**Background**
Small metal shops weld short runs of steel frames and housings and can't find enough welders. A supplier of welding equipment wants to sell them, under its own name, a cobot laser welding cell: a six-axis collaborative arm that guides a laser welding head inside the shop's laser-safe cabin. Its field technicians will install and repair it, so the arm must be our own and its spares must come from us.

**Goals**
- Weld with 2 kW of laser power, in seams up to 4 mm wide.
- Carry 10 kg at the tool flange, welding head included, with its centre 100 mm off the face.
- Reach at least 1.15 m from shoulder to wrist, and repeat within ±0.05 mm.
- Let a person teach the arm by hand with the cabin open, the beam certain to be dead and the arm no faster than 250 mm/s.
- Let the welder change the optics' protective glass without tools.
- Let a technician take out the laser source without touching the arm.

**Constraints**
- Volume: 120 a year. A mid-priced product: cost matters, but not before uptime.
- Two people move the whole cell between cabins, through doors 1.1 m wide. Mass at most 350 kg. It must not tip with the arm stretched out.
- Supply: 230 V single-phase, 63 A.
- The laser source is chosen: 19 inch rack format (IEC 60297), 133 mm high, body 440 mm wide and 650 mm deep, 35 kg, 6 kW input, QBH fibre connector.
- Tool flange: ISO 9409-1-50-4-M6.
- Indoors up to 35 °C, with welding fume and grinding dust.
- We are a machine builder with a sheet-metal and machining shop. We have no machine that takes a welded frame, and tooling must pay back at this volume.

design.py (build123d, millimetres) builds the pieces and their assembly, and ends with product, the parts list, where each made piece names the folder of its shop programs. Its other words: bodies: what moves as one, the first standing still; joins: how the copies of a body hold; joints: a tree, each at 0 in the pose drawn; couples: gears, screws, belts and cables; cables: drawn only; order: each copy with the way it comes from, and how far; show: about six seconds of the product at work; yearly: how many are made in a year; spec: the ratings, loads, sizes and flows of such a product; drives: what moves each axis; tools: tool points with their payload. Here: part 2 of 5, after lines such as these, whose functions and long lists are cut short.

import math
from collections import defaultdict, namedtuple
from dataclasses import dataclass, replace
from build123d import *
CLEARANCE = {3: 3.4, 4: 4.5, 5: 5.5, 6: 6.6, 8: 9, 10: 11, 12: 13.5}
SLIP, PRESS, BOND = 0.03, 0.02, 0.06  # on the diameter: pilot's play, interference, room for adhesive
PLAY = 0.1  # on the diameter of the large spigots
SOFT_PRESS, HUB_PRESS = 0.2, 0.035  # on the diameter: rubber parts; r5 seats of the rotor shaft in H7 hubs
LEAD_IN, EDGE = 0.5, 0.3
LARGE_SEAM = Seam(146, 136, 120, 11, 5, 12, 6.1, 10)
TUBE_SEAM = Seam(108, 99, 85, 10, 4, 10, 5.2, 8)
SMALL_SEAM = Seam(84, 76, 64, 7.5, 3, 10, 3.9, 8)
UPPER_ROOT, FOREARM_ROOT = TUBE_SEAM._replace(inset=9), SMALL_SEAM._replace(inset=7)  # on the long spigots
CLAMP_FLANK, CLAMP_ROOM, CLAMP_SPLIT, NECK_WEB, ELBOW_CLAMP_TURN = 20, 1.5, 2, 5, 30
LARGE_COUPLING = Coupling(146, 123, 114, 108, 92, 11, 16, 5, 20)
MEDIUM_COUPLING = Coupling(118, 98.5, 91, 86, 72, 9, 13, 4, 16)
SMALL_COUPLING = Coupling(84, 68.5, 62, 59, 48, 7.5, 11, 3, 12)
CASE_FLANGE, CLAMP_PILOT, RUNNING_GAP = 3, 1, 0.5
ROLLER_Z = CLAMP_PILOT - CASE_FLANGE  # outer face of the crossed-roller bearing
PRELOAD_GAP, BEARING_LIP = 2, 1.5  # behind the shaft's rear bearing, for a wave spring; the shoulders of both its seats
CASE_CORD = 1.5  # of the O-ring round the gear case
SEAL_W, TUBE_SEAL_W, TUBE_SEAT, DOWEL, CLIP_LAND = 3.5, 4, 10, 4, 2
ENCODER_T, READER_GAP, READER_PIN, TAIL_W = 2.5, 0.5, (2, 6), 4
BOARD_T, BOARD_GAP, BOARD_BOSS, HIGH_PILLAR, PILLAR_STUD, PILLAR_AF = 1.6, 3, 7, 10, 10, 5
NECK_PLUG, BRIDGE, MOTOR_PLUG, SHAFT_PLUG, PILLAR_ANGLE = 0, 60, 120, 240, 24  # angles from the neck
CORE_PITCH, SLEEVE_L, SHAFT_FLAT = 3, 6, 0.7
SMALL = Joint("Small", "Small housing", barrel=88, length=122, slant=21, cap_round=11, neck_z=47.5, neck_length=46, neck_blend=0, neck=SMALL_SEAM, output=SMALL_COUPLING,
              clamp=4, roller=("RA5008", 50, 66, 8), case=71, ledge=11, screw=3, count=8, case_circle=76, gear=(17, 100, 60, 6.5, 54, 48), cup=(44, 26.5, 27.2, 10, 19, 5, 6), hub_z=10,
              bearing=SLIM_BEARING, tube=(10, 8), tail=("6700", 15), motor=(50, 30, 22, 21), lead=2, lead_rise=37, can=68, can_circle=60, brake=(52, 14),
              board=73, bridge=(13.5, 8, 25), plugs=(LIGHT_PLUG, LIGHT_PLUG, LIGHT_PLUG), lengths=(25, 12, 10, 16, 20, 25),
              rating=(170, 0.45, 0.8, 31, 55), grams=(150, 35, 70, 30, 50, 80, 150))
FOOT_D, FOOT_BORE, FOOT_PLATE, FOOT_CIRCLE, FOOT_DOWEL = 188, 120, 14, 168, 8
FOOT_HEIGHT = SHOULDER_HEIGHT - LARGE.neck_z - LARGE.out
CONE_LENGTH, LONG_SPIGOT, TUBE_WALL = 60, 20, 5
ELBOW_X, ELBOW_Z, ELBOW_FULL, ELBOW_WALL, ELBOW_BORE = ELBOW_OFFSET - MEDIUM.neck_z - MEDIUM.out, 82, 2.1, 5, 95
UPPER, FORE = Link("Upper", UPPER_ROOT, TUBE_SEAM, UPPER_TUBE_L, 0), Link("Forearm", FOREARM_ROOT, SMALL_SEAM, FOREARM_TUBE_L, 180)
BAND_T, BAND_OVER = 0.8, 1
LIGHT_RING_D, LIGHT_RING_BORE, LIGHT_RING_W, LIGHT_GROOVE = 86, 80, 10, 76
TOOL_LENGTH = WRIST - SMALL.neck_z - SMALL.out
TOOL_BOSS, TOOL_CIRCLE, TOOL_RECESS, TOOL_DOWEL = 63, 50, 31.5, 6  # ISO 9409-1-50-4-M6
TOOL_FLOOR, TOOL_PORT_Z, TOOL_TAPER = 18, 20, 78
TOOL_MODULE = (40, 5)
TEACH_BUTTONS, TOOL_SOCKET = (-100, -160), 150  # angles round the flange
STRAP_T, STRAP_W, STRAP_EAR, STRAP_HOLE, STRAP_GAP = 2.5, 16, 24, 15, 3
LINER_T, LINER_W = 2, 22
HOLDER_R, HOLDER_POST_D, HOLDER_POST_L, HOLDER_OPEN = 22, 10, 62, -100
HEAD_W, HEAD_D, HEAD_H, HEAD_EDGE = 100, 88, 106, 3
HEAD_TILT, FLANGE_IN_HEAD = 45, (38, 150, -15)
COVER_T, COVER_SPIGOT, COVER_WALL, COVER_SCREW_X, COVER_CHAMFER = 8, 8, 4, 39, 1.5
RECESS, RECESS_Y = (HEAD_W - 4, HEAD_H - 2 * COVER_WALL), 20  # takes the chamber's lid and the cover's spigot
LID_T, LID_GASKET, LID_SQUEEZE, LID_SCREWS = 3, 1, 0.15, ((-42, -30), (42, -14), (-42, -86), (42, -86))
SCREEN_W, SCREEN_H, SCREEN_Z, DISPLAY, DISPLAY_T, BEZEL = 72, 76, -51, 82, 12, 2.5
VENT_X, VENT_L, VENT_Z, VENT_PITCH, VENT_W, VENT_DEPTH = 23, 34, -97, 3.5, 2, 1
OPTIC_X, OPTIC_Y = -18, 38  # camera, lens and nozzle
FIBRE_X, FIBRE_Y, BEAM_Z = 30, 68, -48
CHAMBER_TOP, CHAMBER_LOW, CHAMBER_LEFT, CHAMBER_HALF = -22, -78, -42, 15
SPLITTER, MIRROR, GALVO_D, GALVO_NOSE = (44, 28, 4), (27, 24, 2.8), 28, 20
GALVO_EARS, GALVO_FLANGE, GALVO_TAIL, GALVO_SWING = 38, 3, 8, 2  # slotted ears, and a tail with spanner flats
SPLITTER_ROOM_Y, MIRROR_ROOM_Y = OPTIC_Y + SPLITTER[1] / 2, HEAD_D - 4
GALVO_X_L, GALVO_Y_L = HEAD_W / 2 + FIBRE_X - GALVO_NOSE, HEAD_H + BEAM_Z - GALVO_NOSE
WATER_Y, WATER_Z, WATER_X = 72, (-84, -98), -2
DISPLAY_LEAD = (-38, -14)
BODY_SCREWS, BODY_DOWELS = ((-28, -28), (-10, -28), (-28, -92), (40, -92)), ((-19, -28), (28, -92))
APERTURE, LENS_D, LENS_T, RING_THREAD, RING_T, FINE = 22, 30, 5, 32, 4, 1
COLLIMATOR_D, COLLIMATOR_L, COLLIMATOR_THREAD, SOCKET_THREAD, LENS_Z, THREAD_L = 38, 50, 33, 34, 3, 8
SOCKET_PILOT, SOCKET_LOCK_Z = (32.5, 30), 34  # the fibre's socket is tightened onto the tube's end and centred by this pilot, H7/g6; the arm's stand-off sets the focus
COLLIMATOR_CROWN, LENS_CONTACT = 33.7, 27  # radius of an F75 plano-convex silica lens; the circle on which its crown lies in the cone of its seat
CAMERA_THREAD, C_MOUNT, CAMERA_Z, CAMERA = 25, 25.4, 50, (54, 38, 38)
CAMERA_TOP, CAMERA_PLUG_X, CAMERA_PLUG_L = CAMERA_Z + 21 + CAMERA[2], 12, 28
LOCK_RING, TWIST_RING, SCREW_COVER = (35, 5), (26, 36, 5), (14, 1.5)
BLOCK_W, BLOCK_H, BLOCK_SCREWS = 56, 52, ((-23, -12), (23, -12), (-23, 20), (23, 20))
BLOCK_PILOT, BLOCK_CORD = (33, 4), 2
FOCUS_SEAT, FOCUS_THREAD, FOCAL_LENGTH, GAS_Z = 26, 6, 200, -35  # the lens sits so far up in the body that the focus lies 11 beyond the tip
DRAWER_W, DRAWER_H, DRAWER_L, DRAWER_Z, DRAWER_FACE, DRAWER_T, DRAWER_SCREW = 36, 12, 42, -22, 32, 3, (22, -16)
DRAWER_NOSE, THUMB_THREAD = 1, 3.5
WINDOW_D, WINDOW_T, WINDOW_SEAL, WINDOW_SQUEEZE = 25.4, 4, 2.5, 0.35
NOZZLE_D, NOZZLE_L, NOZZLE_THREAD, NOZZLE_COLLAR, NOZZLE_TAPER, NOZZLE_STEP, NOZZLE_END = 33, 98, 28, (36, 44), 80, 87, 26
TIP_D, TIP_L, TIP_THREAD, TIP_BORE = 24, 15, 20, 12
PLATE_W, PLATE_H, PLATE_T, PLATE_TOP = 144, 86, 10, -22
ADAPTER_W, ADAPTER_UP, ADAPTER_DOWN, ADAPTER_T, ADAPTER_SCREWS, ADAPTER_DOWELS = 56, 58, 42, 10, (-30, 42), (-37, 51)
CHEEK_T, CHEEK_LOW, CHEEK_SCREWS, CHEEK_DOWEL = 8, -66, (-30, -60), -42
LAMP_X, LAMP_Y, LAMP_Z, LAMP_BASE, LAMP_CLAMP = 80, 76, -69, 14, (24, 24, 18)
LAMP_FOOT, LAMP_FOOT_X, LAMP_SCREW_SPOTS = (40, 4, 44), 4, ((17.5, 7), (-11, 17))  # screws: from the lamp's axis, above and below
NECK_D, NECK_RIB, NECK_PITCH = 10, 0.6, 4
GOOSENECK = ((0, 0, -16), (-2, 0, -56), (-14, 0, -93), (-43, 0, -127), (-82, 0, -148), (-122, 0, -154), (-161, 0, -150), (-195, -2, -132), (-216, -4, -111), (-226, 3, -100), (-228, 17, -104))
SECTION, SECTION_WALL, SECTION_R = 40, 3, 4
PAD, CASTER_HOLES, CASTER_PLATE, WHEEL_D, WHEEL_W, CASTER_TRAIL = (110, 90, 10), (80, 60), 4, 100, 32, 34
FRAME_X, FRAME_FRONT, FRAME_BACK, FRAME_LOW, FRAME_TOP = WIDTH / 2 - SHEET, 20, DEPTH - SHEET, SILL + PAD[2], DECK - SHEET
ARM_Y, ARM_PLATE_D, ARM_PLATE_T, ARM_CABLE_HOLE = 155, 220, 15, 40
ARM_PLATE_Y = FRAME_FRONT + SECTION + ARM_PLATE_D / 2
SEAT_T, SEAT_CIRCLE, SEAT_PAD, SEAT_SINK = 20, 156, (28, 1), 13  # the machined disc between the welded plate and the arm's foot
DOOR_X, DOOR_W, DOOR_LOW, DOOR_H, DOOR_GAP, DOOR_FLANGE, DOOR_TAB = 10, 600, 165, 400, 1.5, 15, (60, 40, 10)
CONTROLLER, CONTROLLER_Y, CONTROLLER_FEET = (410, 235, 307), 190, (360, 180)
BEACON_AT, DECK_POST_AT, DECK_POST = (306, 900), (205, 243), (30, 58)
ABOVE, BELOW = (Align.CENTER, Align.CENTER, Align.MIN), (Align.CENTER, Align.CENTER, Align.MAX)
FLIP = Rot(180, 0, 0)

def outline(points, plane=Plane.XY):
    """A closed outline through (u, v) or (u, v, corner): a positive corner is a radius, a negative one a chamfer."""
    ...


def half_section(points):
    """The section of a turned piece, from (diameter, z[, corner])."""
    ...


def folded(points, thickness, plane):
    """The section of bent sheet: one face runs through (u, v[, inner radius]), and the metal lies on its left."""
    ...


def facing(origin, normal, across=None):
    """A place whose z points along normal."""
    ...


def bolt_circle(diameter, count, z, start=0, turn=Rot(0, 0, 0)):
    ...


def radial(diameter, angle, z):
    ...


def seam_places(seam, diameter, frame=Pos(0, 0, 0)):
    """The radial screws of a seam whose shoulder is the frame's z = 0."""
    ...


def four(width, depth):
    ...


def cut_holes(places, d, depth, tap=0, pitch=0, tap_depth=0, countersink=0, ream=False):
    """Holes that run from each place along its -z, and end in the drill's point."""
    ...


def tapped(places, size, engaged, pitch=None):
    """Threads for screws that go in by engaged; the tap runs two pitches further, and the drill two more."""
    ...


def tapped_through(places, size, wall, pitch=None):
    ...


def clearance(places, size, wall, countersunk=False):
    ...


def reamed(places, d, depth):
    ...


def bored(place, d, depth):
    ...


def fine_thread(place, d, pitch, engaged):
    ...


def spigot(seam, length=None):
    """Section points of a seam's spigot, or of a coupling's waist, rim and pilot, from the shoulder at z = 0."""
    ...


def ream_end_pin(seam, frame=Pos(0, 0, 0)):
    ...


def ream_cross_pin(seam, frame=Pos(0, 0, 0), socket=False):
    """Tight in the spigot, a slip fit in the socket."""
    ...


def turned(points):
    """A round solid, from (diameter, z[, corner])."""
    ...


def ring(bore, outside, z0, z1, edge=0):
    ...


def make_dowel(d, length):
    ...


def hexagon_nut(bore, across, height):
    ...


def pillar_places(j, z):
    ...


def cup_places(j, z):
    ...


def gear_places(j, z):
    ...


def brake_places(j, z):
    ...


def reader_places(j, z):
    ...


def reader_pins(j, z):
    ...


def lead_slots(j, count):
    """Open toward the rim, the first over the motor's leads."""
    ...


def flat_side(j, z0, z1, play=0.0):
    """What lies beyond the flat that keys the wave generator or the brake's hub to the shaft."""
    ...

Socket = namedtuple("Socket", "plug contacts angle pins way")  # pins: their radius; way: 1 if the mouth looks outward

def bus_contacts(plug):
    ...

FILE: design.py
def board_sockets(j):
    """The power sockets at the shaft, at the neck and of the motor."""
    shaft, neck, motor = j.plugs
    return Socket(shaft, bus_contacts(shaft), SHAFT_PLUG, j.shaft_pins, -1), Socket(neck, bus_contacts(neck), NECK_PLUG, j.neck_pins, 1), Socket(motor, 3, MOTOR_PLUG, j.motor_pins, 1)


def board_notches(j):
    """From each socket's mouth to the rim or to the middle: angle, inner and outer radius, width."""
    return [(s.angle, *sorted((s.pins + s.way * s.plug.mouth, j.barrel / 2 * (s.way > 0))), s.contacts * s.plug.pitch + 3) for s in board_sockets(j)]


# The board lies with its chips toward the end cover; its y points away from the bridge
BOARD_FRAME = Rot(0, 0, BRIDGE - 90) * FLIP


def make_drive_board(j):
    with BuildPart() as board:
        with BuildSketch():
            Circle(j.board / 2)
            Circle(j.tube[0] / 2 + 1, mode=Mode.SUBTRACT)
            with Locations(*[(BOARD_FRAME.inverse() * place).position for place in pillar_places(j, 0)]):
                Circle(1.6, mode=Mode.SUBTRACT)
            for angle, inner, outer, width in board_notches(j):
                with Locations(Rot(0, 0, BRIDGE - 90 - angle) * Pos((inner + outer) / 2, 0)):
                    RectangleRounded(outer - inner, width, 1.5, mode=Mode.SUBTRACT)
        extrude(amount=BOARD_T)
    return board.part


# ================================================================ Joint: bought parts
def make_stator(j):
    outside, bore, length, _ = j.motor
    z0, z1 = j.stator_z, j.stator_z + length
    return turned([(outside, z0, -EDGE), (outside, z1 - 4), (outside - 3, z1 - 4), (outside - 3, z1, 1.5), (bore + 3, z1, 1.5), (bore + 3, z1 - 4), (bore, z1 - 4), (bore, z0 + 3), (bore + 3, z0 + 3), (bore + 3, z0)])


def make_rotor(j):
    return ring(j.motor[3], j.motor[1] - 1, j.stator_z + 2, j.stator_z + j.motor[2] - 3, EDGE)


def make_ring_gear(j):
    _, _, outside, _, _, lip = j.gear
    bore, z = j.cup[0] + 1.2, j.gear_z
    with BuildPart() as gear:
        revolve(half_section([(bore, z - 2), (lip, z - 2, -0.3), (lip, z), (outside, z), (outside, j.wall_z, -EDGE), (bore, j.wall_z)]), Axis.Z)
        with Locations(*gear_places(j, j.wall_z)):
            Hole(CLEARANCE[j.screw] / 2)
    return gear.part


def make_flexspline(j):
    outside, _, boss, bore, _, screw, _ = j.cup
    floor, bore = j.hub_z + j.cup_boss, bore + SLIP * (bore == j.tube[0])
    with BuildPart() as cup:
        revolve(half_section([(bore, j.hub_z, -EDGE), (boss, j.hub_z), (boss, floor - 1), (outside, floor - 1), (outside, j.gear_z), (outside + 1, j.gear_z), (outside + 1, j.wall_z),
                              (outside - 1, j.wall_z), (outside - 1, floor - 0.5), (boss, floor - 0.5), (boss, floor), (bore, floor)]), Axis.Z)
        with Locations(*cup_places(j, floor)):
            Hole(CLEARANCE[screw] / 2)
    return cup.part


def make_wave_generator(j):
    """Ordered with a solid hub, ground for the shaft seal and bored for the circlip and for the seal that keeps the grease out of the hollow shaft."""
    bore, cam, land, nose, stop = j.shaft_seat, j.cup[0] - 1.1, j.bearing.seal[0], j.tube_seal + 4, j.nose_z + TUBE_SEAL_W
    with BuildPart() as wave:
        revolve(half_section([(j.tube_seal, j.nose_z, -EDGE), (nose, j.nose_z), (nose, j.cam_z), (cam, j.cam_z, -0.3), (cam, j.wall_z, -0.3), (land, j.wall_z), (land, j.front_z, -0.3),
                              (bore, j.front_z, -0.3), (bore, j.cam_z), (j.bearing.clip_room, j.cam_z), (j.bearing.clip_room, stop), (j.tube_seal, stop)]), Axis.Z)
        add(flat_side(j, j.cam_z, j.wall_z - 0.5))
    return wave.part


def make_circlip(j):
    """DIN 471; drawn without its eyes."""
    groove, thickness = j.bearing.clip
    with BuildPart() as clip:
        add(ring(groove, groove + 4.5 * thickness, -thickness, 0))
        Box(groove, 2, 3 * thickness, align=(Align.MIN, Align.CENTER, Align.CENTER), mode=Mode.SUBTRACT)
    return clip.part


def make_roller_inner_ring(j):
    return ring(j.roller[1], j.roller_pitch - 0.1, ROLLER_Z, j.roller_end, EDGE)


def make_roller_outer_ring(j):
    return ring(j.roller_pitch, j.roller[2], ROLLER_Z, j.roller_end, EDGE)


def raceway(bearing, play=0.0):
    """Where the rings meet; the row of balls is drawn as a bead on the inner one."""
    land, middle, ball = bearing.bore + 0.32 * (bearing.outside - bearing.bore) + play, bearing.width / 2, bearing.width / 4
    return [(land, 0, -EDGE), (land, middle - ball), (land + 2 * ball, middle, ball / 2), (land, middle + ball), (land, bearing.width, -EDGE)]


def make_inner_ring(j):
    _, bore, _, width, *_ = j.bearing
    return turned([(bore, 0, -EDGE), *raceway(j.bearing), (bore, width, -EDGE)])


def make_outer_ring(j):
    _, _, outside, width, *_ = j.bearing
    return turned([(outside, 0, -EDGE), (outside, width, -EDGE), *raceway(j.bearing, PLAY)[::-1]])


def make_wave_washer(j):
    """Three waves. It is squeezed from its free height to the gap, and drawn 0.1 into the bearing and the flange."""
    thickness, turns = j.bearing.spring[0], [k * math.pi / 18 for k in range(36)]
    rise = PRELOAD_GAP + 0.2 - thickness
    edges = [Edge.make_spline([Vector(d / 2 * math.cos(t), d / 2 * math.sin(t), rise * math.cos(1.5 * t) ** 2 - 0.1) for t in turns], periodic=True, parameters=list(range(37)))
             for d in (0.6 * j.bearing.bore + 0.4 * j.bearing.outside, j.bearing.outside - 0.6)]
    return Solid.extrude(Face.make_surface_from_curves(*edges), (0, 0, thickness))


def make_shaft_seal(j):
    return ring(j.bearing.seal[0], j.bearing.seal[1] + SOFT_PRESS, j.seal_z, j.seal_z + SEAL_W, EDGE)


def make_tube_seal(j):
    return ring(j.tube[0], j.tube_seal + SOFT_PRESS, j.nose_z, j.nose_z + TUBE_SEAL_W, EDGE)


def make_output_seal(j):
    return ring(j.output_boss, j.output_boss + 6 + SOFT_PRESS, -CASE_FLANGE - j.clamp, -CASE_FLANGE - j.clamp + SEAL_W)


def make_case_seal(j):
    with BuildPart() as seal:
        Torus((j.groove - 0.2 + CASE_CORD) / 2, CASE_CORD / 2)
    return seal.part


def make_tail_inner_ring(j):
    return ring(j.tube[0] - PRESS / 2, (j.tube[0] + j.tail[1]) / 2 - 0.1, j.tail_z, j.tail_z + TAIL_W, 0.2)


def make_tail_outer_ring(j):
    return ring((j.tube[0] + j.tail[1]) / 2, j.tail[1], j.tail_z, j.tail_z + TAIL_W, 0.2)


def make_gap_pad(j):
    """It fills the gap under the board, so that the transistors squeeze it by a third."""
    inner, length, width = j.bridge
    with BuildPart() as pad:
        with Locations((inner + length / 2, 0, j.cover_end)):
            Box(length, width, BOARD_GAP, align=ABOVE)
    return pad.part


def make_brake(j):
    """Its rim is ground as a pilot, and its back has the holes of the encoders' reader."""
    bore, disc, z, recess, floor = j.bearing.bore + 6, j.brake_disc, j.brake_z, j.encoder + 2, j.brake_end - ENCODER_T - RUNNING_GAP
    with BuildPart() as brake:
        revolve(half_section([(bore, z), (j.brake[0], z, -EDGE), (j.brake[0], j.brake_end, -EDGE), (recess, j.brake_end), (recess, floor), (bore, floor),
                              (bore, z + 4.7), (disc + 1, z + 4.7), (disc + 1, z + 2.3), (bore, z + 2.3)]), Axis.Z)
        extrude(lead_slots(j, 1), j.brake[1], (0, 0, 1), mode=Mode.SUBTRACT)
        clearance(brake_places(j, j.brake_end), 3, j.brake[1], countersunk=True)
        with Locations(*reader_places(j, j.brake_end)):
            Hole(1.5, 6)
        with Locations(*reader_pins(j, j.brake_end)):
            Hole((READER_PIN[0] - PRESS) / 2, READER_PIN[1] - READER_GAP - BOARD_T)
    return brake.part


def make_brake_disc(j):
    bore, disc, z, end = j.shaft_seat, j.brake_disc, j.brake_z, j.brake_end - ENCODER_T
    with BuildPart() as hub:
        revolve(half_section([(bore, z, -0.2), (bore + 6, z), (bore + 6, z + 2.5), (disc, z + 2.5), (disc, z + 4.5), (bore + 6, z + 4.5), (bore + 6, end), (bore, end)]), Axis.Z)
        add(flat_side(j, z + 1.5, end))
    return hub.part


def make_lead_sleeve(j):
    return ring(j.lead_hole, j.sleeve + SOFT_PRESS, -SLEEVE_L, 0)


def make_motor_encoder_ring(j):
    return ring(j.shaft_seat, j.encoder, j.brake_end - ENCODER_T, j.brake_end, 0.2)


def make_output_encoder_ring(j):
    return ring(j.tube[0] - SLIP, j.encoder, j.reader_z + READER_GAP, j.tail_z - RUNNING_GAP, 0.2)


def make_encoder_reader(j):
    """Two dowels locate it, and two screws of its own hold it. Each ring is read by two opposed heads, so that what run-out is left cancels."""
    feet = reader_places(j, j.brake_end) + reader_pins(j, j.brake_end)
    with BuildPart() as reader:
        add(ring(j.tube[0] + 2, j.encoder + 5, j.reader_z - BOARD_T, j.reader_z))
        with Locations(*feet):
            Cylinder(3.4, READER_GAP + BOARD_T, align=ABOVE)
        with Locations(*feet[:2]):
            Hole(CLEARANCE[3] / 2)
        with Locations(*feet[2:]):
            Hole((READER_PIN[0] + PRESS) / 2)
    return reader.part


# ================================================================ Links
def foot_places(z):
    return bolt_circle(FOOT_CIRCLE, 4, z, 45)


def foot_dowels(z):
    return bolt_circle(FOOT_CIRCLE, 2, z)


def make_base_foot():
    seam, web = LARGE_COUPLING, FOOT_HEIGHT - NECK_WEB
    with BuildPart() as foot:
        revolve(half_section([(FOOT_BORE, 0, -1), (FOOT_D, 0, -LEAD_IN), (FOOT_D, FOOT_PLATE, -1.5), (seam.outer, FOOT_PLATE, 2), (seam.outer, FOOT_HEIGHT),
                              *[(d, z + FOOT_HEIGHT, *rest) for d, z, *rest in spigot(seam)], (seam.bore, web), (FOOT_BORE, web - (FOOT_BORE - seam.bore) / 2)]), Axis.Z)
        clearance(foot_places(FOOT_PLATE), 10, FOOT_PLATE)
        reamed(foot_dowels(FOOT_PLATE), FOOT_DOWEL - PRESS, FOOT_PLATE + 2)
        ream_end_pin(seam, Pos(0, 0, FOOT_HEIGHT))
    return foot.part


def make_diamond_pin():
    """Its head is relieved toward the round dowel, so that it only clocks the foot."""
    with BuildPart() as pin:
        add(make_dowel(FOOT_DOWEL, 24))
        for side in (-1, 1):
            extrude(outline([(side * 1, 4.5), (side * 3, 0), (side * 1, -4.5), (side * 5, -4.5), (side * 5, 4.5)]), 10, (0, 0, 1), mode=Mode.SUBTRACT)
    return pin.part


def make_arm_cone():
    """Joins the shoulder's neck to the upper arm's tube."""
    wide, narrow = LARGE_SEAM, UPPER_ROOT
    with BuildPart() as cone:
        revolve(half_section([(wide.spigot, 0, -0.3), (wide.outer, 0), (wide.outer, wide.depth + 5, 12), (narrow.outer, CONE_LENGTH - 9, 20), (narrow.outer, CONE_LENGTH),
                              *[(d, z + CONE_LENGTH, *rest) for d, z, *rest in spigot(narrow, LONG_SPIGOT)],
                              (narrow.bore, CONE_LENGTH - 4), (wide.spigot - 2, wide.depth + 2), (wide.spigot, wide.depth)]), Axis.Z)
        clearance(seam_places(wide, wide.outer), wide.screw, (wide.outer - wide.spigot) / 2, countersunk=True)
        tapped_through(seam_places(narrow, narrow.spigot, Pos(0, 0, CONE_LENGTH)), narrow.screw, (narrow.spigot - narrow.bore) / 2)
        ream_cross_pin(wide, socket=True)
        ream_cross_pin(narrow, Pos(0, 0, CONE_LENGTH))
    return cone.part


def tube_ends(link):
    return (link.root, Pos(0, 0, 0)), (link.tip, Pos(0, 0, link.length) * FLIP * Rot(0, 0, link.turn))


def link_tube(link):
    seam, length = link.tip, link.length
    bore, seat = seam.outer - 2 * TUBE_WALL, LONG_SPIGOT + 1
    with BuildPart() as tube:
        revolve(half_section([(seam.spigot, 0, -0.3), (seam.outer, 0), (seam.outer, length), (seam.spigot, length, -0.3),
                              (seam.spigot, length - seat), (bore, length - seat), (bore, seat), (seam.spigot, seat)]), Axis.Z)
        for seam, end in tube_ends(link):
            clearance(seam_places(seam, seam.outer, end), seam.screw, (seam.outer - seam.spigot) / 2, countersunk=True)
            ream_cross_pin(seam, end, socket=True)
    return tube.part


def make_upper_tube():
    return link_tube(UPPER)


def make_forearm_tube():
    return link_tube(FORE)


def seam_band(seam):
    # Sold 3 % under size and drawn as stretched
    return ring(seam.outer - SOFT_PRESS, seam.outer + 2 * BAND_T, -seam.inset - BAND_OVER / 2, seam.inset + BAND_OVER / 2)


def make_upper_band():
    return seam_band(TUBE_SEAM)


def make_forearm_band():
    return seam_band(SMALL_SEAM)


ELBOW_ENDS = ((MEDIUM_COUPLING, facing((ELBOW_X, 0, 0), (1, 0, 0), (0, 0, 1)), None), (FOREARM_ROOT, Pos(0, 0, ELBOW_Z), LONG_SPIGOT))


def elbow_body(hollow=False):
    """A quarter bend that narrows from the elbow joint to the forearm; hollow gives the room inside it."""
    wide, narrow, sections = MEDIUM_COUPLING, SMALL_SEAM, []
    for k in range(5):
        turn = k * math.pi / 8
        across, along = math.sin(turn) ** (2 / ELBOW_FULL), max(math.cos(turn), 0) ** (2 / ELBOW_FULL) * (k < 4)
        inner = Vector(ELBOW_X - (ELBOW_X - narrow.outer / 2) * across, 0, ELBOW_Z - (ELBOW_Z - wide.outer / 2) * along)
        outer = Vector(ELBOW_X - (ELBOW_X + narrow.outer / 2) * across, 0, ELBOW_Z - (ELBOW_Z + wide.outer / 2) * along)
        half = (narrow.outer + (wide.outer - narrow.outer) * math.cos(turn) ** 2) / 2
        ends = (wide.outer - ELBOW_BORE if k < 2 else narrow.outer - narrow.bore) / 2
        wall = hollow * (ELBOW_WALL + (ends - ELBOW_WALL) * math.cos(2 * turn) ** 2)
        reach = (inner - outer).normalized() * ((inner - outer).length / 2 - wall)
        turns = [n * math.pi / 12 for n in range(24)]
        sections.append(Wire([Edge.make_spline([(inner + outer) / 2 + reach * math.cos(t) + Vector(0, (half - wall) * math.sin(t), 0) for t in turns], periodic=True, parameters=list(range(25)))]))
    return Solid.make_loft(sections)


def elbow_web():
    """The inner flange that carries the coupling's waist."""
    seam, frame, _ = ELBOW_ENDS[0]
    return ring(seam.bore + 0.4, seam.outer - 10, -NECK_WEB - 1, 0).moved(frame)


def make_elbow():
    with BuildPart() as elbow:
        add(elbow_body())
        add(elbow_body(hollow=True), mode=Mode.SUBTRACT)
        add(elbow_web())
        for seam, frame, length in ELBOW_ENDS:
            add(turned([*spigot(seam, length)[:-1], (seam.bore + 0.4, length or seam.depth - RUNNING_GAP), (seam.bore + 0.4, 0)]).moved(frame))
        ream_end_pin(*ELBOW_ENDS[0][:2])
        seam, frame, _ = ELBOW_ENDS[1]
        tapped_through(seam_places(seam, seam.spigot, frame), seam.screw, (seam.spigot - seam.bore) / 2)
        ream_cross_pin(seam, frame)
    return elbow.part


def tool_places(z):
    return bolt_circle(TOOL_CIRCLE, 4, z, 45, FLIP)


def tool_port(angle):
    return radial(SMALL_COUPLING.outer, angle, -TOOL_PORT_Z)


def make_tool_flange():
    seam, face = SMALL_COUPLING, -TOOL_LENGTH
    with BuildPart() as flange:
        revolve(half_section([
            (TOOL_RECESS, face, -LEAD_IN), (TOOL_BOSS, face, -LEAD_IN), (TOOL_BOSS, face + 4), (TOOL_TAPER, face + 4, -1), (seam.outer, -TOOL_PORT_Z - 8), (seam.outer, -LIGHT_RING_W),
            (LIGHT_RING_BORE - 0.1, -LIGHT_RING_W), (LIGHT_RING_BORE - 0.1, 2 - LIGHT_RING_W), (LIGHT_GROOVE, 2 - LIGHT_RING_W), (LIGHT_GROOVE, -2), (LIGHT_RING_BORE - 0.1, -2), (LIGHT_RING_BORE - 0.1, 0),
            *spigot(seam), (seam.bore, face + TOOL_FLOOR), (0, face + TOOL_FLOOR), (0, face + 6), (TOOL_RECESS, face + 6)]), Axis.Z)
        tapped(tool_places(face), 6, 10)
        reamed([Pos(0, -TOOL_CIRCLE / 2, face) * FLIP], TOOL_DOWEL + PRESS, 8)
        ream_end_pin(seam)
        tapped_through([tool_port(angle) for angle in (*TEACH_BUTTONS, TOOL_SOCKET)], 10, (seam.outer - seam.bore) / 2, 1)
        cut_holes([radial(LIGHT_GROOVE, 0, -LIGHT_RING_W / 2)], 3, (LIGHT_GROOVE - seam.bore) / 2 + 1)  # lead of the light strip
    return flange.part


def make_light_ring():
    with BuildPart() as light:
        revolve(half_section([(LIGHT_RING_BORE, -LIGHT_RING_W + 0.05), (LIGHT_RING_D, -LIGHT_RING_W + 0.05, -1), (LIGHT_RING_D, -0.05, -1), (LIGHT_RING_BORE, -0.05)]), Axis.Z)
    return light.part


def make_light_strip():
    return ring(LIGHT_GROOVE + BOND, LIGHT_GROOVE + 3, 2.5 - LIGHT_RING_W, -2.5)


def make_tool_module():
    return ring(0, TOOL_MODULE[0], TOOL_FLOOR - TOOL_LENGTH, TOOL_FLOOR - TOOL_LENGTH + TOOL_MODULE[1])


def make_teach_button():
    return turned([(0, -12), (10, -12), (10, 0), (14, 0), (14, 1.5, -0.5), (9, 1.5), (9, 2.5, 0.5), (0, 2.5)])


def make_tool_socket():
    return turned([(0, -12), (10, -12), (10, 0), (13, 0), (13, 2), (8, 2), (8, 8), (6, 8), (6, 3), (0, 3)])


# ================================================================ Clamps and holders of the hose bundle
def strap_places(radius, y):
    return [facing((side * (radius + STRAP_HOLE), y, 0), (0, 1, 0)) for side in (-1, 1)]


def strap(radius, gap):
    """Half a ring with two ears, which lie gap above the centre."""
    reach, flat = radius + 2 * STRAP_T, STRAP_T + 0.5
    sweep = math.acos((gap + 2 * STRAP_T) / math.hypot(reach, flat)) - math.atan2(flat, reach)
    foot, end = (radius / math.cos(sweep) - gap) / math.tan(sweep), radius + STRAP_EAR
    with BuildPart() as half:
        extrude(folded([(-end, gap), (-foot, gap, STRAP_T), (0, radius / math.cos(sweep), radius), (foot, gap, STRAP_T), (end, gap)], STRAP_T, Plane.XY), STRAP_W / 2, both=True)
        fillet([e for e in half.edges().filter_by(Axis.Y) if abs(e.center().X) > end - 0.01], 5)
        with Locations(*strap_places(radius, gap + STRAP_T)):
            Hole(CLEARANCE[6] / 2, STRAP_T + 1)
    return half.part


def clamp_radius(seam):
    return seam.outer / 2 + LINER_T - 0.3  # the liner is squeezed by 0.3


def make_upper_strap():
    return strap(clamp_radius(TUBE_SEAM), STRAP_GAP)


def make_forearm_strap():
    return strap(clamp_radius(SMALL_SEAM), STRAP_GAP)


def make_holder_strap():
    return strap(HOLDER_R, 0)


def make_upper_liner():
    return ring(TUBE_SEAM.outer - 0.3, TUBE_SEAM.outer + 2 * LINER_T, -LINER_W / 2, LINER_W / 2)


def make_forearm_liner():
    return ring(SMALL_SEAM.outer - 0.3, SMALL_SEAM.outer + 2 * LINER_T, -LINER_W / 2, LINER_W / 2)


def make_strap_nut():
    return hexagon_nut(6.8, 13, 6.5)


def make_holder_post():
    with BuildPart() as post:
        Cylinder(HOLDER_POST_D / 2, HOLDER_POST_L, align=ABOVE)
    return post.part


# ================================================================ Welding head
def front(y):
    """A plane square to y, with x to the right and z up; its normal points to the front."""
    return Plane.XZ.offset(-y)


def cover_places(inset):
    y = COVER_T + COVER_SPIGOT / 2
    return [facing((x, y, z), (0, 0, way)) for z, way in ((-inset, 1), (inset - HEAD_H, -1)) for x in (-COVER_SCREW_X, COVER_SCREW_X)]


def body_places(y):
    return [facing((x, y, z), (0, 1, 0)) for x, z in BODY_SCREWS]


def block_places(z):
    return [Pos(x, y, z) * FLIP for x, y in BLOCK_SCREWS]


BLOCK_FRAME = Pos(OPTIC_X, OPTIC_Y, -HEAD_H)
# Each galvanometer: its place, its length in the body, and the angle of its ears
GALVOS = {"X": (facing((FIBRE_X, FIBRE_Y, BEAM_Z), (1, 0, 0), (0, 1, 1)), GALVO_X_L, 90), "Y": (Pos(FIBRE_X, OPTIC_Y, BEAM_Z) * Rot(0, 0, 45), GALVO_Y_L, 0)}
WATER_PORTS = [facing((-HEAD_W / 2, WATER_Y, z), (-1, 0, 0)) for z in WATER_Z]
WATER_PLUG = Pos(WATER_X, WATER_Y, -HEAD_H) * FLIP
DISPLAY_PORT = facing((DISPLAY_LEAD[0], HEAD_D, DISPLAY_LEAD[1]), (0, 1, 0))
GAS_PORT = facing((-BLOCK_W / 2, 0, GAS_Z), (-1, 0, 0))
SPLITTER_SEAT = BEAM_Z - OPTIC_X + SPLITTER[2] * math.sqrt(2)  # z - x along the slanted wall


LID_Y = RECESS_Y - LID_GASKET + LID_SQUEEZE - LID_T


def lid_places(y):
    return [facing((x, y, z), (0, -1, 0)) for x, z in LID_SCREWS]


def body_dowels(y):
    return [facing((x, y, z), (0, 1, 0)) for x, z in BODY_DOWELS]


def galvo_places(axis, under=0):
    frame, length, ears = GALVOS[axis]
    return [frame * place for place in bolt_circle(GALVO_EARS, 2, -GALVO_NOSE - length - under, ears, FLIP)]


def chamber_outline(y):
    right = FIBRE_X + CHAMBER_HALF
    return outline([(right, CHAMBER_LOW, 7.5), (right, CHAMBER_TOP, 7.5), (CHAMBER_TOP - SPLITTER_SEAT, CHAMBER_TOP, 7.5), (CHAMBER_LEFT, CHAMBER_LEFT + SPLITTER_SEAT, 7.5),
                    (CHAMBER_LEFT, CHAMBER_LOW, 7.5)], front(y))

def make_head_body():
    left, right, under = FIBRE_X - CHAMBER_HALF, FIBRE_X + CHAMBER_HALF, BLOCK_FRAME * FLIP
    relief = FOCUS_SEAT - LENS_T - FOCUS_THREAD
    with BuildPart() as body:
        with BuildSketch(front(HEAD_D)):
            with Locations((0, -HEAD_H / 2)):
                RectangleRounded(HEAD_W, HEAD_H, HEAD_EDGE)
        extrude(amount=HEAD_D - COVER_T)
        with BuildSketch(front(RECESS_Y)):
            with Locations((0, -HEAD_H / 2)):
                RectangleRounded(*RECESS, 4.5)
        extrude(amount=RECESS_Y - COVER_T, mode=Mode.SUBTRACT)
        # Room of the splitter, which lies on its slanted wall and butts on its floor; and, deeper, of the two mirrors
        extrude(chamber_outline(SPLITTER_ROOM_Y), HEAD_D, (0, -1, 0), mode=Mode.SUBTRACT)
        extrude(outline([(right, CHAMBER_LOW, 7.5), (right, CHAMBER_TOP, 7.5), (left, CHAMBER_TOP, 7.5), (left, CHAMBER_LOW, 7.5)], front(MIRROR_ROOM_Y)), HEAD_D, (0, -1, 0), mode=Mode.SUBTRACT)
        for x, y, thread, pitch, bore, depth in ((FIBRE_X, FIBRE_Y, COLLIMATOR_THREAD, 1, APERTURE, 26), (OPTIC_X, OPTIC_Y, CAMERA_THREAD, FINE, 20, 56)):
            cut_holes([Pos(x, y, 0)], bore, depth)
            fine_thread(Pos(x, y, 0), thread, pitch, THREAD_L)
        # From below: room for an O-ring, the block's pilot, the lens ring's thread and the focus lens
        cut_holes([under], APERTURE + 2, HEAD_H + CHAMBER_LOW + 1)
        bored(under, BLOCK_PILOT[0] + 2.7 * BLOCK_CORD, 0.75 * BLOCK_CORD)
        bored(under, BLOCK_PILOT[0], relief)
        fine_thread(under * Pos(0, 0, -relief), RING_THREAD, FINE, FOCUS_THREAD)
        bored(under, LENS_D + 0.1, FOCUS_SEAT)
        bored(facing((-HEAD_W / 2, FIBRE_Y, BEAM_Z), (-1, 0, 0)), GALVO_D + SLIP, HEAD_W / 2 + left + 8)
        bored(Pos(FIBRE_X, OPTIC_Y, -HEAD_H) * FLIP, GALVO_D + SLIP, HEAD_H + CHAMBER_LOW + 8)
        tapped(galvo_places("X") + galvo_places("Y"), 3, 5)
        tapped(lid_places(RECESS_Y), 3, 4.2)
        cut_holes(WATER_PORTS, 5, HEAD_W / 2 + WATER_X + 3, 6, 1, 8)  # cooling passage
        cut_holes([WATER_PLUG], 5, HEAD_H + WATER_Z[0] + 2, 6, 1, 5.5)
        clearance(cover_places(0), 3, COVER_WALL, countersunk=True)
        cut_holes([DISPLAY_PORT], SMALL.sleeve, HEAD_D - RECESS_Y + 0.2)
        tapped(body_places(HEAD_D), 5, 6)
        reamed(body_dowels(HEAD_D), DOWEL + PRESS, 5.5)
        tapped([BLOCK_FRAME * place for place in block_places(0)], 4, 8)
    return body.part


def chamber_sheet(y):
    """The outline that lid and gasket share, with the hole of the display's lead."""
    with BuildSketch(front(y)) as sheet:
        with Locations((0, -HEAD_H / 2)):
            RectangleRounded(RECESS[0] - 0.6, RECESS[1] - 0.6, 4.5)
        with Locations(DISPLAY_LEAD):
            Circle(SMALL.sleeve / 2, mode=Mode.SUBTRACT)
    return sheet.sketch


def make_chamber_lid():
    """It shuts the beam's room off from the display, and takes up what the mirrors let through."""
    blank = chamber_sheet(LID_Y)
    with BuildPart() as lid:
        extrude(blank, -LID_T)
        clearance(lid_places(LID_Y), 3, LID_T, countersunk=True)
    return lid.part


def make_chamber_gasket():
    blank = chamber_sheet(RECESS_Y)
    with BuildPart() as gasket:
        extrude(blank, LID_GASKET)
        extrude(chamber_outline(RECESS_Y), LID_GASKET, (0, -1, 0), mode=Mode.SUBTRACT)
        with Locations(*lid_places(LID_Y)):
            Hole(CLEARANCE[3] / 2)
    return gasket.part


def make_block_seal():
    with BuildPart() as seal:
        Torus((BLOCK_PILOT[0] + BLOCK_CORD) / 2, BLOCK_CORD / 2)
    return seal.part


def make_screen_cover():
    with BuildPart() as cover:
        with BuildSketch(front(COVER_T)):
            with Locations((0, -HEAD_H / 2)):
                RectangleRounded(HEAD_W, HEAD_H, HEAD_EDGE)
        extrude(amount=COVER_T)
        chamfer(cover.faces().sort_by(Axis.Y)[0].edges(), COVER_CHAMFER)
        with BuildSketch(front(COVER_T)):
            with Locations((0, -HEAD_H / 2)):
                RectangleRounded(RECESS[0] - 0.1, RECESS[1] - 0.1, 4.5)
        extrude(amount=0.2 - COVER_SPIGOT)
        with BuildSketch(front(BEZEL)):
            with Locations((0, SCREEN_Z)):
                RectangleRounded(DISPLAY + 0.5, DISPLAY + 0.5, 4.5)
        extrude(amount=-HEAD_D, mode=Mode.SUBTRACT)
        with BuildSketch(front(BEZEL)):
            with Locations((0, SCREEN_Z)):
                RectangleRounded(SCREEN_W, SCREEN_H, 4.5)
        extrude(amount=BEZEL, mode=Mode.SUBTRACT)
        with BuildSketch(front(0)):
            with Locations((0, VENT_Z)), GridLocations(2 * VENT_X, VENT_PITCH, 2, 3):
                SlotOverall(VENT_L, VENT_W)
        extrude(amount=-VENT_DEPTH, mode=Mode.SUBTRACT)
        tapped_through(cover_places(COVER_WALL)[:2], 3, 6)
        tapped(cover_places(COVER_WALL)[2:], 3, 6)
    return cover.part


def make_head_display():
    with BuildPart() as display:
        with BuildSketch(front(BEZEL)):
            with Locations((0, SCREEN_Z)):
                RectangleRounded(DISPLAY, DISPLAY, 5)
        extrude(amount=-DISPLAY_T)
        with BuildSketch(front(BEZEL)):
            with Locations((0, SCREEN_Z)):
                RectangleRounded(SCREEN_W - 0.4, SCREEN_H - 0.4, 4.5)
        extrude(amount=BEZEL - 0.5)
    return display.part


def make_galvanometer(axis):
    """Its flange is its stop. A spanner on the tail turns it in the slots until the pilot beam lies in the nozzle's middle; then the two screws are tightened."""
    _, length, ears = GALVOS[axis]
    seat = -GALVO_NOSE - length
    back, end = seat - GALVO_FLANGE, seat - GALVO_FLANGE - GALVO_TAIL
    with BuildPart() as motor:
        revolve(half_section([(0, end), (22, end, -0.5), (22, back), (GALVO_D + 4, back), (GALVO_D + 4, seat), (GALVO_D, seat),
                              (GALVO_D, -GALVO_NOSE, -1), (5.1, -GALVO_NOSE), (5.1, -GALVO_NOSE - 20), (0, -GALVO_NOSE - 20)]), Axis.Z)
        with BuildSketch(Plane.XY.offset(seat)):
            SlotCenterToCenter(GALVO_EARS, 8, rotation=ears)
            with PolarLocations(GALVO_EARS / 2, 2, ears):
                SlotCenterToCenter(GALVO_EARS * math.radians(GALVO_SWING), CLEARANCE[3], rotation=90, mode=Mode.SUBTRACT)
        extrude(amount=-GALVO_FLANGE)
        with Locations((0, 0, back - 1)), PolarLocations(13.5, 2, ears):
            Box(8, 20, GALVO_TAIL, align=BELOW, mode=Mode.SUBTRACT)
    return motor.part


def make_mirror():
    """With its shaft along z; the coated face looks to +y and lies on the axis, so that the beam stays centred."""
    width, height, thickness = MIRROR
    with BuildPart() as mirror_part:
        with BuildSketch(Plane.XZ):
            Rectangle(width, height)
        extrude(amount=thickness)
        chamfer(mirror_part.edges().filter_by(Axis.Y), 5)
        revolve(half_section([(0, -GALVO_NOSE - 19.9), (5, -GALVO_NOSE - 19.9), (5, 1 - GALVO_NOSE), (9, 1 - GALVO_NOSE), (9, 1 - height / 2), (0, 1 - height / 2)]), Axis.Z)
    return mirror_part.part


def make_beam_splitter():
    with BuildPart() as splitter:
        Box(*SPLITTER, align=BELOW)
    return splitter.part


COLLIMATOR_SCREW = radial(COLLIMATOR_D, -118, SOCKET_LOCK_Z)


def crown_z(d):
    """Height of the collimating lens's crown at that diameter, from its edge."""
    return math.sqrt(COLLIMATOR_CROWN ** 2 - LENS_D ** 2 / 4) - math.sqrt(COLLIMATOR_CROWN ** 2 - d ** 2 / 4)


def make_collimator_tube():
    thread, socket, ring_z, top, pilot = COLLIMATOR_THREAD, SOCKET_THREAD, LENS_Z + LENS_T, COLLIMATOR_L, SOCKET_PILOT[0]
    slope = math.tan(math.asin(LENS_CONTACT / 2 / COLLIMATOR_CROWN))
    seat = [(d, LENS_Z + crown_z(LENS_CONTACT) + slope * (d - LENS_CONTACT) / 2) for d in (LENS_D + 0.1, APERTURE + 2)]
    with BuildPart() as tube:
        revolve(half_section([(APERTURE + 2, -THREAD_L), (thread, -THREAD_L, -0.7), (thread, -2), (thread - 1.6, -2), (thread - 1.6, 0), (COLLIMATOR_D, 0), (COLLIMATOR_D, top, -0.3),
                              (socket, top), (socket, top - THREAD_L - 1), (socket - 1, top - THREAD_L - 1), (socket - 1, top - THREAD_L - 2.5), (pilot, top - THREAD_L - 3),
                              (pilot, ring_z + RING_T + 1), (RING_THREAD, ring_z + RING_T + 1),
                              (RING_THREAD, ring_z - 0.5), (RING_THREAD - FINE, ring_z - 0.5), (RING_THREAD - FINE, ring_z - 2.5), (LENS_D + 0.1, ring_z - 2.5), *seat]), Axis.Z)
        tapped_through([COLLIMATOR_SCREW], 3, (COLLIMATOR_D - pilot) / 2)
    return tube.part


def make_collimating_lens():
    """Its flat looks up at the fibre, its crown down into the parallel beam."""
    with BuildPart() as lens:
        with BuildSketch(Plane.XZ):
            with BuildLine():
                ThreePointArc(*[(d / 2, crown_z(d)) for d in (0, LENS_D / 2, LENS_D)])
                Polyline((LENS_D / 2, 0), (LENS_D / 2, LENS_T), (0, LENS_T), (0, crown_z(0)))
            make_face()
        revolve(axis=Axis.Z)
    return lens.part


def make_lens():
    return turned([(0, 0), (LENS_D, 0, -EDGE), (LENS_D, LENS_T), (APERTURE + 2, LENS_T), (APERTURE / 2, LENS_T + 0.9), (0, LENS_T + 1.1)])


def make_lens_ring():
    with BuildPart() as retainer:
        revolve(half_section([(APERTURE + 3, 0), (RING_THREAD, 0, -0.4), (RING_THREAD, RING_T, -0.4), (APERTURE + 3, RING_T)]), Axis.Z)
        cut_holes(bolt_circle((APERTURE + 2.4 + RING_THREAD) / 2, 2, RING_T), 1.5, 2)  # for a pin wrench
    return retainer.part


def make_fibre_socket():
    """The set screw bears in a groove of the pilot, and only keeps the socket from unscrewing."""
    top, pilot, nose = COLLIMATOR_L, SOCKET_PILOT[0] - PRESS, COLLIMATOR_L - SOCKET_PILOT[1]
    return turned([(APERTURE, nose), (pilot, nose, -0.5), (pilot, SOCKET_LOCK_Z - 2), (30, SOCKET_LOCK_Z - 2), (30, SOCKET_LOCK_Z + 2), (pilot, SOCKET_LOCK_Z + 2), (pilot, top - THREAD_L + 1),
                   (SOCKET_THREAD, top - THREAD_L + 1), (SOCKET_THREAD, top), (37, top), (37, top + 20, -0.5),
                   (TWIST_RING[0], top + 20), (TWIST_RING[0], top + 41, -1), (16, top + 41), (16, top + 10), (APERTURE, top + 4)])


def make_twist_ring():
    bore, outside, height = TWIST_RING
    return turned([(bore, 0), (outside, 0), (outside, height, -1.5), (bore, height)])


def make_fibre_plug():
    """QBH. The fibre ends 12 inside its quartz block, one focal length above the collimating lens."""
    z = COLLIMATOR_L + 41
    with BuildPart() as plug:
        revolve(half_section([(0, z - 22), (16, z - 22, -1), (16, z), (25, z), (25, z + 44), (18, z + 80), (18, z + 92), (0, z + 92)]), Axis.Z)
        with Locations((0, 0, z + 8)):
            Box(46, 11, 11)
        with Locations((-17.5, 0, z + 13), (17.5, 0, z + 13)):
            Cylinder(4.5, 11, align=ABOVE)
    return plug.part


def make_camera_lens():
    shoulder = CAMERA_Z - LOCK_RING[1]
    return turned([(0, -THREAD_L + 1), (CAMERA_THREAD, -THREAD_L + 1, -0.5), (CAMERA_THREAD, 0), (38, 0), (38, 11, 2), (31, 17, 4), (31, shoulder),
                   (C_MOUNT, shoulder), (C_MOUNT, CAMERA_Z + 4), (0, CAMERA_Z + 4)])


def make_lock_ring():
    """It jams the camera on its thread, with the picture upright."""
    return ring(C_MOUNT, LOCK_RING[0], CAMERA_Z - LOCK_RING[1], CAMERA_Z, LEAD_IN)


def camera_slice(z, height):
    with BuildPart() as part:
        with BuildSketch(Plane.XY.offset(CAMERA_Z + z)):
            RectangleRounded(*CAMERA[:2], 4)
        extrude(amount=height)
    return part.part


def make_camera_mount():
    with BuildPart() as mount:
        add(camera_slice(10, 6))
        add(ring(C_MOUNT, 40, CAMERA_Z, CAMERA_Z + 10))
    return mount.part


def make_camera_body():
    with BuildPart() as camera:
        add(camera_slice(16, CAMERA[2]))
        with Locations(front(-CAMERA[1] / 2)), Locations((0, CAMERA_Z + 16 + CAMERA[2] / 2)), GridLocations(14, 24, 2, 2):
            CounterSinkHole(1, 2.2, 2)
    return camera.part


def make_camera_back():
    with BuildPart() as back:
        add(camera_slice(16 + CAMERA[2], 5))
        with Locations((-CAMERA_PLUG_X, 0, CAMERA_TOP)):  # power plug
            Cylinder(5.5, CAMERA_PLUG_L, align=ABOVE)
        with Locations((CAMERA_PLUG_X, 0, CAMERA_TOP)):  # BNC socket
            Cylinder(4.8, 12, align=ABOVE)
        add(Pos(2, -6, CAMERA_TOP) * turned([(0, 0), (5, 0), (5, 5, 2), (0, 5)]))  # pilot lamp
    return back.part


def make_video_plug():
    """BNC."""
    return turned([(9.6, 0), (14.5, 0, -0.5), (14.5, 5), (13, 5), (13, 9), (14.5, 9), (14.5, 14, -0.5), (11, 14), (11, CAMERA_PLUG_L, -1), (0, CAMERA_PLUG_L), (0, 12), (9.6, 12)])


def make_screw_cover():
    d, height = SCREW_COVER
    return turned([(0, 0), (d, 0), (d, height, 1), (0, height)])


def make_focus_block():
    face, (pilot, height) = -BLOCK_W / 2, BLOCK_PILOT
    screw = facing((DRAWER_SCREW[0], face + DRAWER_T, DRAWER_SCREW[1]), (0, -1, 0))
    with BuildPart() as block:
        with BuildSketch():
            RectangleRounded(BLOCK_W, BLOCK_W, 2)
        extrude(amount=-BLOCK_H)
        Cylinder((pilot - SLIP) / 2, height, align=ABOVE)  # centres the nozzle under the lens
        chamfer(block.edges().group_by(Axis.Z)[-1], LEAD_IN)
        with Locations((0, face, 0)):
            Box(BLOCK_W, 2 * DRAWER_T, DRAWER_FACE, align=BELOW, mode=Mode.SUBTRACT)
        with BuildSketch(front(face)):
            with Locations((0, DRAWER_Z)):
                RectangleRounded(DRAWER_W + 0.1, DRAWER_H + 0.1, 4.2)
        extrude(amount=-DRAWER_T - DRAWER_L - 0.5, mode=Mode.SUBTRACT)
        chamfer(block.faces().filter_by(Axis.Y).sort_by(Axis.Y)[1].inner_wires()[0].edges(), LEAD_IN)
        cut_holes([Pos(0, 0, height)], APERTURE, BLOCK_H + height + 0.5)
        fine_thread(Pos(0, 0, -BLOCK_H) * FLIP, NOZZLE_THREAD, 1, THREAD_L)
        clearance(block_places(-BLOCK_H), 4, BLOCK_H)
        for place in block_places(-BLOCK_H):
            bored(place, 7.5, 20)
        tapped([screw], 3, 2 * THUMB_THREAD)
        bored(screw, CLEARANCE[3], THUMB_THREAD)  # the thumb screw runs free here before it draws the drawer
        cut_holes([GAS_PORT], 5, BLOCK_W / 2 - 8, 6, 1, 8)
    return block.part


WINDOW_Z = DRAWER_Z + DRAWER_H / 2 - WINDOW_T - WINDOW_SEAL


def make_window_drawer():
    face = -BLOCK_W / 2
    with BuildPart() as drawer:
        with BuildSketch(front(face + DRAWER_T)):
            with Locations((0, -DRAWER_FACE / 2)):
                RectangleRounded(BLOCK_W - 1, DRAWER_FACE - 1, 2)
        extrude(amount=DRAWER_T)
        with BuildSketch(front(face + DRAWER_T)):
            with Locations((0, DRAWER_Z)):
                RectangleRounded(DRAWER_W, DRAWER_H, 4.2)
        extrude(amount=-DRAWER_L)
        chamfer(drawer.faces().sort_by(Axis.Y)[-1].edges(), DRAWER_NOSE)
        top = Pos(0, 0, DRAWER_Z + DRAWER_H / 2)
        bored(top, WINDOW_D + 0.1, WINDOW_T + WINDOW_SEAL)
        bored(top, APERTURE, DRAWER_H + 0.5)
        tapped_through([facing((DRAWER_SCREW[0], face, DRAWER_SCREW[1]), (0, -1, 0))], 3, DRAWER_T)  # keeps the thumb screw captive
    return drawer.part


def make_window():
    return ring(0, WINDOW_D, WINDOW_Z, WINDOW_Z + WINDOW_T)


def make_window_seal():
    """It stands proud of the drawer: the slot's roof squeezes it onto the window and keeps the gas below."""
    z, top = WINDOW_Z + WINDOW_T, WINDOW_Z + WINDOW_T + WINDOW_SEAL + WINDOW_SQUEEZE
    return turned([(APERTURE + 0.4, z), (WINDOW_D + 0.1 + SOFT_PRESS, z), (WINDOW_D + 0.1 + SOFT_PRESS, top, -0.7), (APERTURE + 0.4, top, -0.5)])


THUMB_L = DRAWER_T + 2 * THUMB_THREAD


def make_thumb_screw():
    """Its thread passes the drawer's and stays behind it, so that the head is the knob that draws the drawer."""
    return turned([(0, -THUMB_L), (3, -THUMB_L, -0.3), (3, THUMB_THREAD - THUMB_L), (2.2, THUMB_THREAD - THUMB_L), (2.2, 0), (6, 0), (6, 3), (10, 3), (10, 7, -0.5), (0, 7)])


def make_nozzle_tube():
    thread, (upper, lower), end = NOZZLE_THREAD, NOZZLE_COLLAR, -NOZZLE_L
    with BuildPart() as nozzle:
        revolve(half_section([(APERTURE, THREAD_L), (thread, THREAD_L, -0.7), (thread, 2), (thread - 1.6, 2), (thread - 1.6, 0), (NOZZLE_D, 0), (NOZZLE_D, -upper), (NOZZLE_D + 1, -upper),
                              (NOZZLE_D + 1, -lower), (NOZZLE_D - 1, -lower - 1), (NOZZLE_D - 1, -NOZZLE_TAPER), (NOZZLE_D - 2.5, -NOZZLE_STEP), (NOZZLE_D - 4.5, -NOZZLE_STEP - 0.5),
                              (NOZZLE_END, end), (TIP_THREAD, end), (TIP_THREAD, end + THREAD_L + 1),
                              (TIP_THREAD - 1, end + THREAD_L + 1), (TIP_THREAD - 1, -NOZZLE_L / 2), (APERTURE, 2 - NOZZLE_L / 2)]), Axis.Z)
    return nozzle.part


def make_nozzle_tip():
    thread = TIP_THREAD
    with BuildPart() as tip:
        revolve(half_section([(TIP_BORE, THREAD_L, -2), (thread, THREAD_L, -0.7), (thread, 2), (thread - 1.6, 2), (thread - 1.6, 0), (TIP_D, 0), (TIP_D, -6), (TIP_D - 4, -TIP_L, -0.5), (TIP_BORE, -TIP_L)]), Axis.Z)
    return tip.part


def make_hose_fitting():
    with BuildPart() as fitting:
        with BuildSketch():
            RegularPolygon(5, 6, major_radius=False)
        extrude(amount=4)
        revolve(half_section([(0, -5), (6, -5), (6, 4), (10, 4), (10, 13, -1), (0, 13)]), Axis.Z)
        Cylinder(1.8, 40, mode=Mode.SUBTRACT)
    return fitting.part


# ================================================================ Wedge between tool flange and head
ADAPTER_FRAME = Pos(*FLANGE_IN_HEAD) * Rot(-HEAD_TILT, 0, 0)  # z points into the tool flange, y down the slope
CHEEK_X = [FLANGE_IN_HEAD[0] + side * (ADAPTER_W + CHEEK_T) / 2 for side in (-1, 1)]
LAMP_SCREWS = [(LAMP_X + x, LAMP_Z + side * z) for x, z in LAMP_SCREW_SPOTS for side in (-1, 1)]


def on_slope(along, under):
    """y and z of a point of the adapter plate's edge."""
    point = (ADAPTER_FRAME * Pos(0, -along, -under)).position
    return point.Y, point.Z


def adapter_edge(alongs):
    return [facing((side * ADAPTER_W / 2, -along, -ADAPTER_T / 2), (side, 0, 0)) for side in (-1, 1) for along in alongs]


def make_adapter_plate():
    with BuildPart() as plate:
        with BuildSketch():
            with Locations((0, (ADAPTER_DOWN - ADAPTER_UP) / 2)):
                Rectangle(ADAPTER_W, ADAPTER_UP + ADAPTER_DOWN)
        extrude(amount=-ADAPTER_T)
        Cylinder((TOOL_RECESS - SLIP) / 2, 4, align=ABOVE)
        chamfer(plate.edges().group_by(Axis.Z)[-1], LEAD_IN)
        clearance(bolt_circle(TOOL_CIRCLE, 4, 0, 45), 6, ADAPTER_T)
        reamed([Pos(0, -TOOL_CIRCLE / 2, 0)], TOOL_DOWEL - PRESS, ADAPTER_T + 2)
        tapped(adapter_edge(ADAPTER_SCREWS), 4, 8)
        reamed(adapter_edge(ADAPTER_DOWELS), 3 - PRESS, 7)  # every joint from the flange to the head is dowelled
    return plate.part


def make_wedge_cheek():
    y, top, low = HEAD_D + PLATE_T, on_slope(ADAPTER_UP, 0), on_slope(-ADAPTER_DOWN, 0)
    inner = sum(on_slope(0, ADAPTER_T + 2))
    with BuildPart() as cheek:
        extrude(outline([(y, CHEEK_LOW), (y + 14, CHEEK_LOW), on_slope(-ADAPTER_DOWN, ADAPTER_T), low, top, (y, top[1] - top[0] + y)], Plane.YZ), CHEEK_T / 2, both=True)
        extrude(outline([(y + 15, CHEEK_LOW + 10, 4.5), (inner + 45, -45, 4.5), (y + 15, inner - y - 15, 4.5)], Plane.YZ), CHEEK_T, both=True, mode=Mode.SUBTRACT)
        clearance([facing((CHEEK_T / 2, *on_slope(along, ADAPTER_T / 2)), (1, 0, 0)) for along in ADAPTER_SCREWS], 4, CHEEK_T)
        reamed([facing((CHEEK_T / 2, *on_slope(along, ADAPTER_T / 2)), (1, 0, 0)) for along in ADAPTER_DOWELS], 3 + PRESS, CHEEK_T + 1.5)
        tapped([facing((0, y, z), (0, -1, 0)) for z in CHEEK_SCREWS], 4, 7)
        reamed([facing((0, y, CHEEK_DOWEL), (0, -1, 0))], DOWEL - PRESS, 7)
    return cheek.part


def cheek_places(y):
    return [facing((x, y, z), (0, -1, 0)) for x in CHEEK_X for z in CHEEK_SCREWS]


def lamp_places(y):
    return [facing((x, y, z), (0, -1, 0)) for x, z in LAMP_SCREWS]


def make_head_plate():
    with BuildPart() as plate:
        with BuildSketch(front(HEAD_D)):
            with Locations((FLANGE_IN_HEAD[0], PLATE_TOP - PLATE_H / 2)):
                RectangleRounded(PLATE_W, PLATE_H, 2)
        extrude(amount=-PLATE_T)
        clearance([place * FLIP for place in body_places(HEAD_D)], 5, PLATE_T)
        clearance(cheek_places(HEAD_D), 4, PLATE_T)
        for place in cheek_places(HEAD_D):
            bored(place, 8, 5)
        reamed([facing((x, HEAD_D, CHEEK_DOWEL), (0, -1, 0)) for x in CHEEK_X], DOWEL + PRESS, PLATE_T + 1.5)
        reamed([place * FLIP for place in body_dowels(HEAD_D)], DOWEL - PRESS, PLATE_T + 1.5)
        tapped_through(lamp_places(HEAD_D), 4, PLATE_T)
    return plate.part


LAMP_SCREW = facing((LAMP_X, HEAD_D - LAMP_CLAMP[1], LAMP_Z), (0, -1, 0))


def make_lamp_clamp():
    width, depth, height = LAMP_CLAMP
    with BuildPart() as clamp:
        with BuildSketch(front(HEAD_D)):
            with Locations((LAMP_X + LAMP_FOOT_X, LAMP_Z)):
                RectangleRounded(LAMP_FOOT[0], LAMP_FOOT[2], 6)
        extrude(amount=LAMP_FOOT[1])
        with BuildSketch(front(HEAD_D)):
            with Locations((LAMP_X, LAMP_Z)):
                RectangleRounded(width, height, 2)
        extrude(amount=depth)
        bored(Pos(LAMP_X, LAMP_Y, LAMP_Z + height / 2), LAMP_BASE + 0.1, height + 0.5)
        tapped_through([LAMP_SCREW], 4, 5)
        clearance(lamp_places(HEAD_D - LAMP_FOOT[1]), 4, LAMP_FOOT[1])
    return clamp.part


def make_gooseneck_lamp():
    with BuildPart() as lamp:
        with BuildLine() as neck:
            Spline(*GOOSENECK, tangents=((0, 0, -1), (0.15, 0.6, -0.8)))
        path = neck.edge()
        count = 2 * round(path.length / NECK_PITCH)  # the coils of the neck are drawn as rings
        planes = [Plane(path @ (k / count), x_dir=Vector(0, 1, 0).cross(path % (k / count)), z_dir=path % (k / count)) for k in range(count + 1)]
        add(Solid.make_loft([Wire.make_circle(NECK_D / 2 - NECK_RIB * (k % 2), plane) for k, plane in enumerate(planes)], ruled=True))
        revolve(half_section([(0, -19), (LAMP_BASE, -19, -1), (LAMP_BASE, 30, -1), (0, 30)]), Axis.Z)
        add(turned([(0, -1), (14, -1), (28, 8, 6), (28, 32, -1), (22, 32), (22, 30), (0, 30)]).moved(facing(path @ 1, path % 1)))
    return lamp.part


# ================================================================ Cabinet: welded frame
RAIL_LENGTH, CROSS_LENGTH, POST_LENGTH = FRAME_BACK - FRAME_FRONT, 2 * (FRAME_X - SECTION), FRAME_TOP - FRAME_LOW - 2 * SECTION


def frame_tube(length):
    with BuildPart() as tube:
        with BuildSketch():
            RectangleRounded(SECTION, SECTION, SECTION_R)
            RectangleRounded(SECTION - 2 * SECTION_WALL, SECTION - 2 * SECTION_WALL, SECTION_R - SECTION_WALL, mode=Mode.SUBTRACT)
        extrude(amount=length)
    return tube.part


def make_side_rail():
    return frame_tube(RAIL_LENGTH)


def make_cross_rail():
    return frame_tube(CROSS_LENGTH)


def make_post():
    return frame_tube(POST_LENGTH)


def seat_places(z):
    return bolt_circle(SEAT_CIRCLE, 3, z, 90)


def make_arm_plate():
    """Its origin is the arm's axis on the top face. Nothing on it is machined once it is welded in."""
    with BuildPart() as plate:
        with Locations((0, ARM_PLATE_Y - ARM_Y)):
            Box(CROSS_LENGTH, ARM_PLATE_D, ARM_PLATE_T, align=BELOW)
        Hole(ARM_CABLE_HOLE / 2)
        tapped_through(seat_places(0), 12, ARM_PLATE_T)
        tapped_through([Pos(DECK_POST_AT[0], DECK_POST_AT[1] - ARM_Y, 0)], 10, ARM_PLATE_T)
    return plate.part


def arm_seat_blank():
    return turned([(ARM_CABLE_HOLE, 0, -1), (FOOT_D, 0, -LEAD_IN), (FOOT_D, -SEAT_T), (ARM_CABLE_HOLE, -SEAT_T)])


def make_arm_seat():
    """It stands on three pads, so that the welded plate's warp cannot bend it. Each M12 pulls with 35 kN, of which 420 N m take 3.6; friction holds 1200 N m."""
    with BuildPart() as seat:
        add(arm_seat_blank())
        with BuildSketch(Plane.XY.offset(-SEAT_T)):
            Circle(FOOT_D)
            with Locations(*seat_places(0)):
                Circle(SEAT_PAD[0] / 2, mode=Mode.SUBTRACT)
        extrude(amount=SEAT_PAD[1], mode=Mode.SUBTRACT)
        clearance(seat_places(0), 12, SEAT_T)
        for place in seat_places(0):
            bored(place, 20, SEAT_SINK)
        tapped_through(foot_places(0), 10, SEAT_T)
        reamed(foot_dowels(0), FOOT_DOWEL + PRESS, SEAT_T + 1)
    return seat.part


def make_caster_pad():
    with BuildPart() as pad:
        with BuildSketch():
            RectangleRounded(*PAD[:2], 5)
        extrude(amount=PAD[2])
        tapped_through([Pos(x, y, 0) * FLIP for x, y in four(*CASTER_HOLES)], 8, PAD[2])
    return pad.part


def controller_feet():
    return [(DOOR_X + x, CONTROLLER_Y + y) for x, y in four(*CONTROLLER_FEET)]
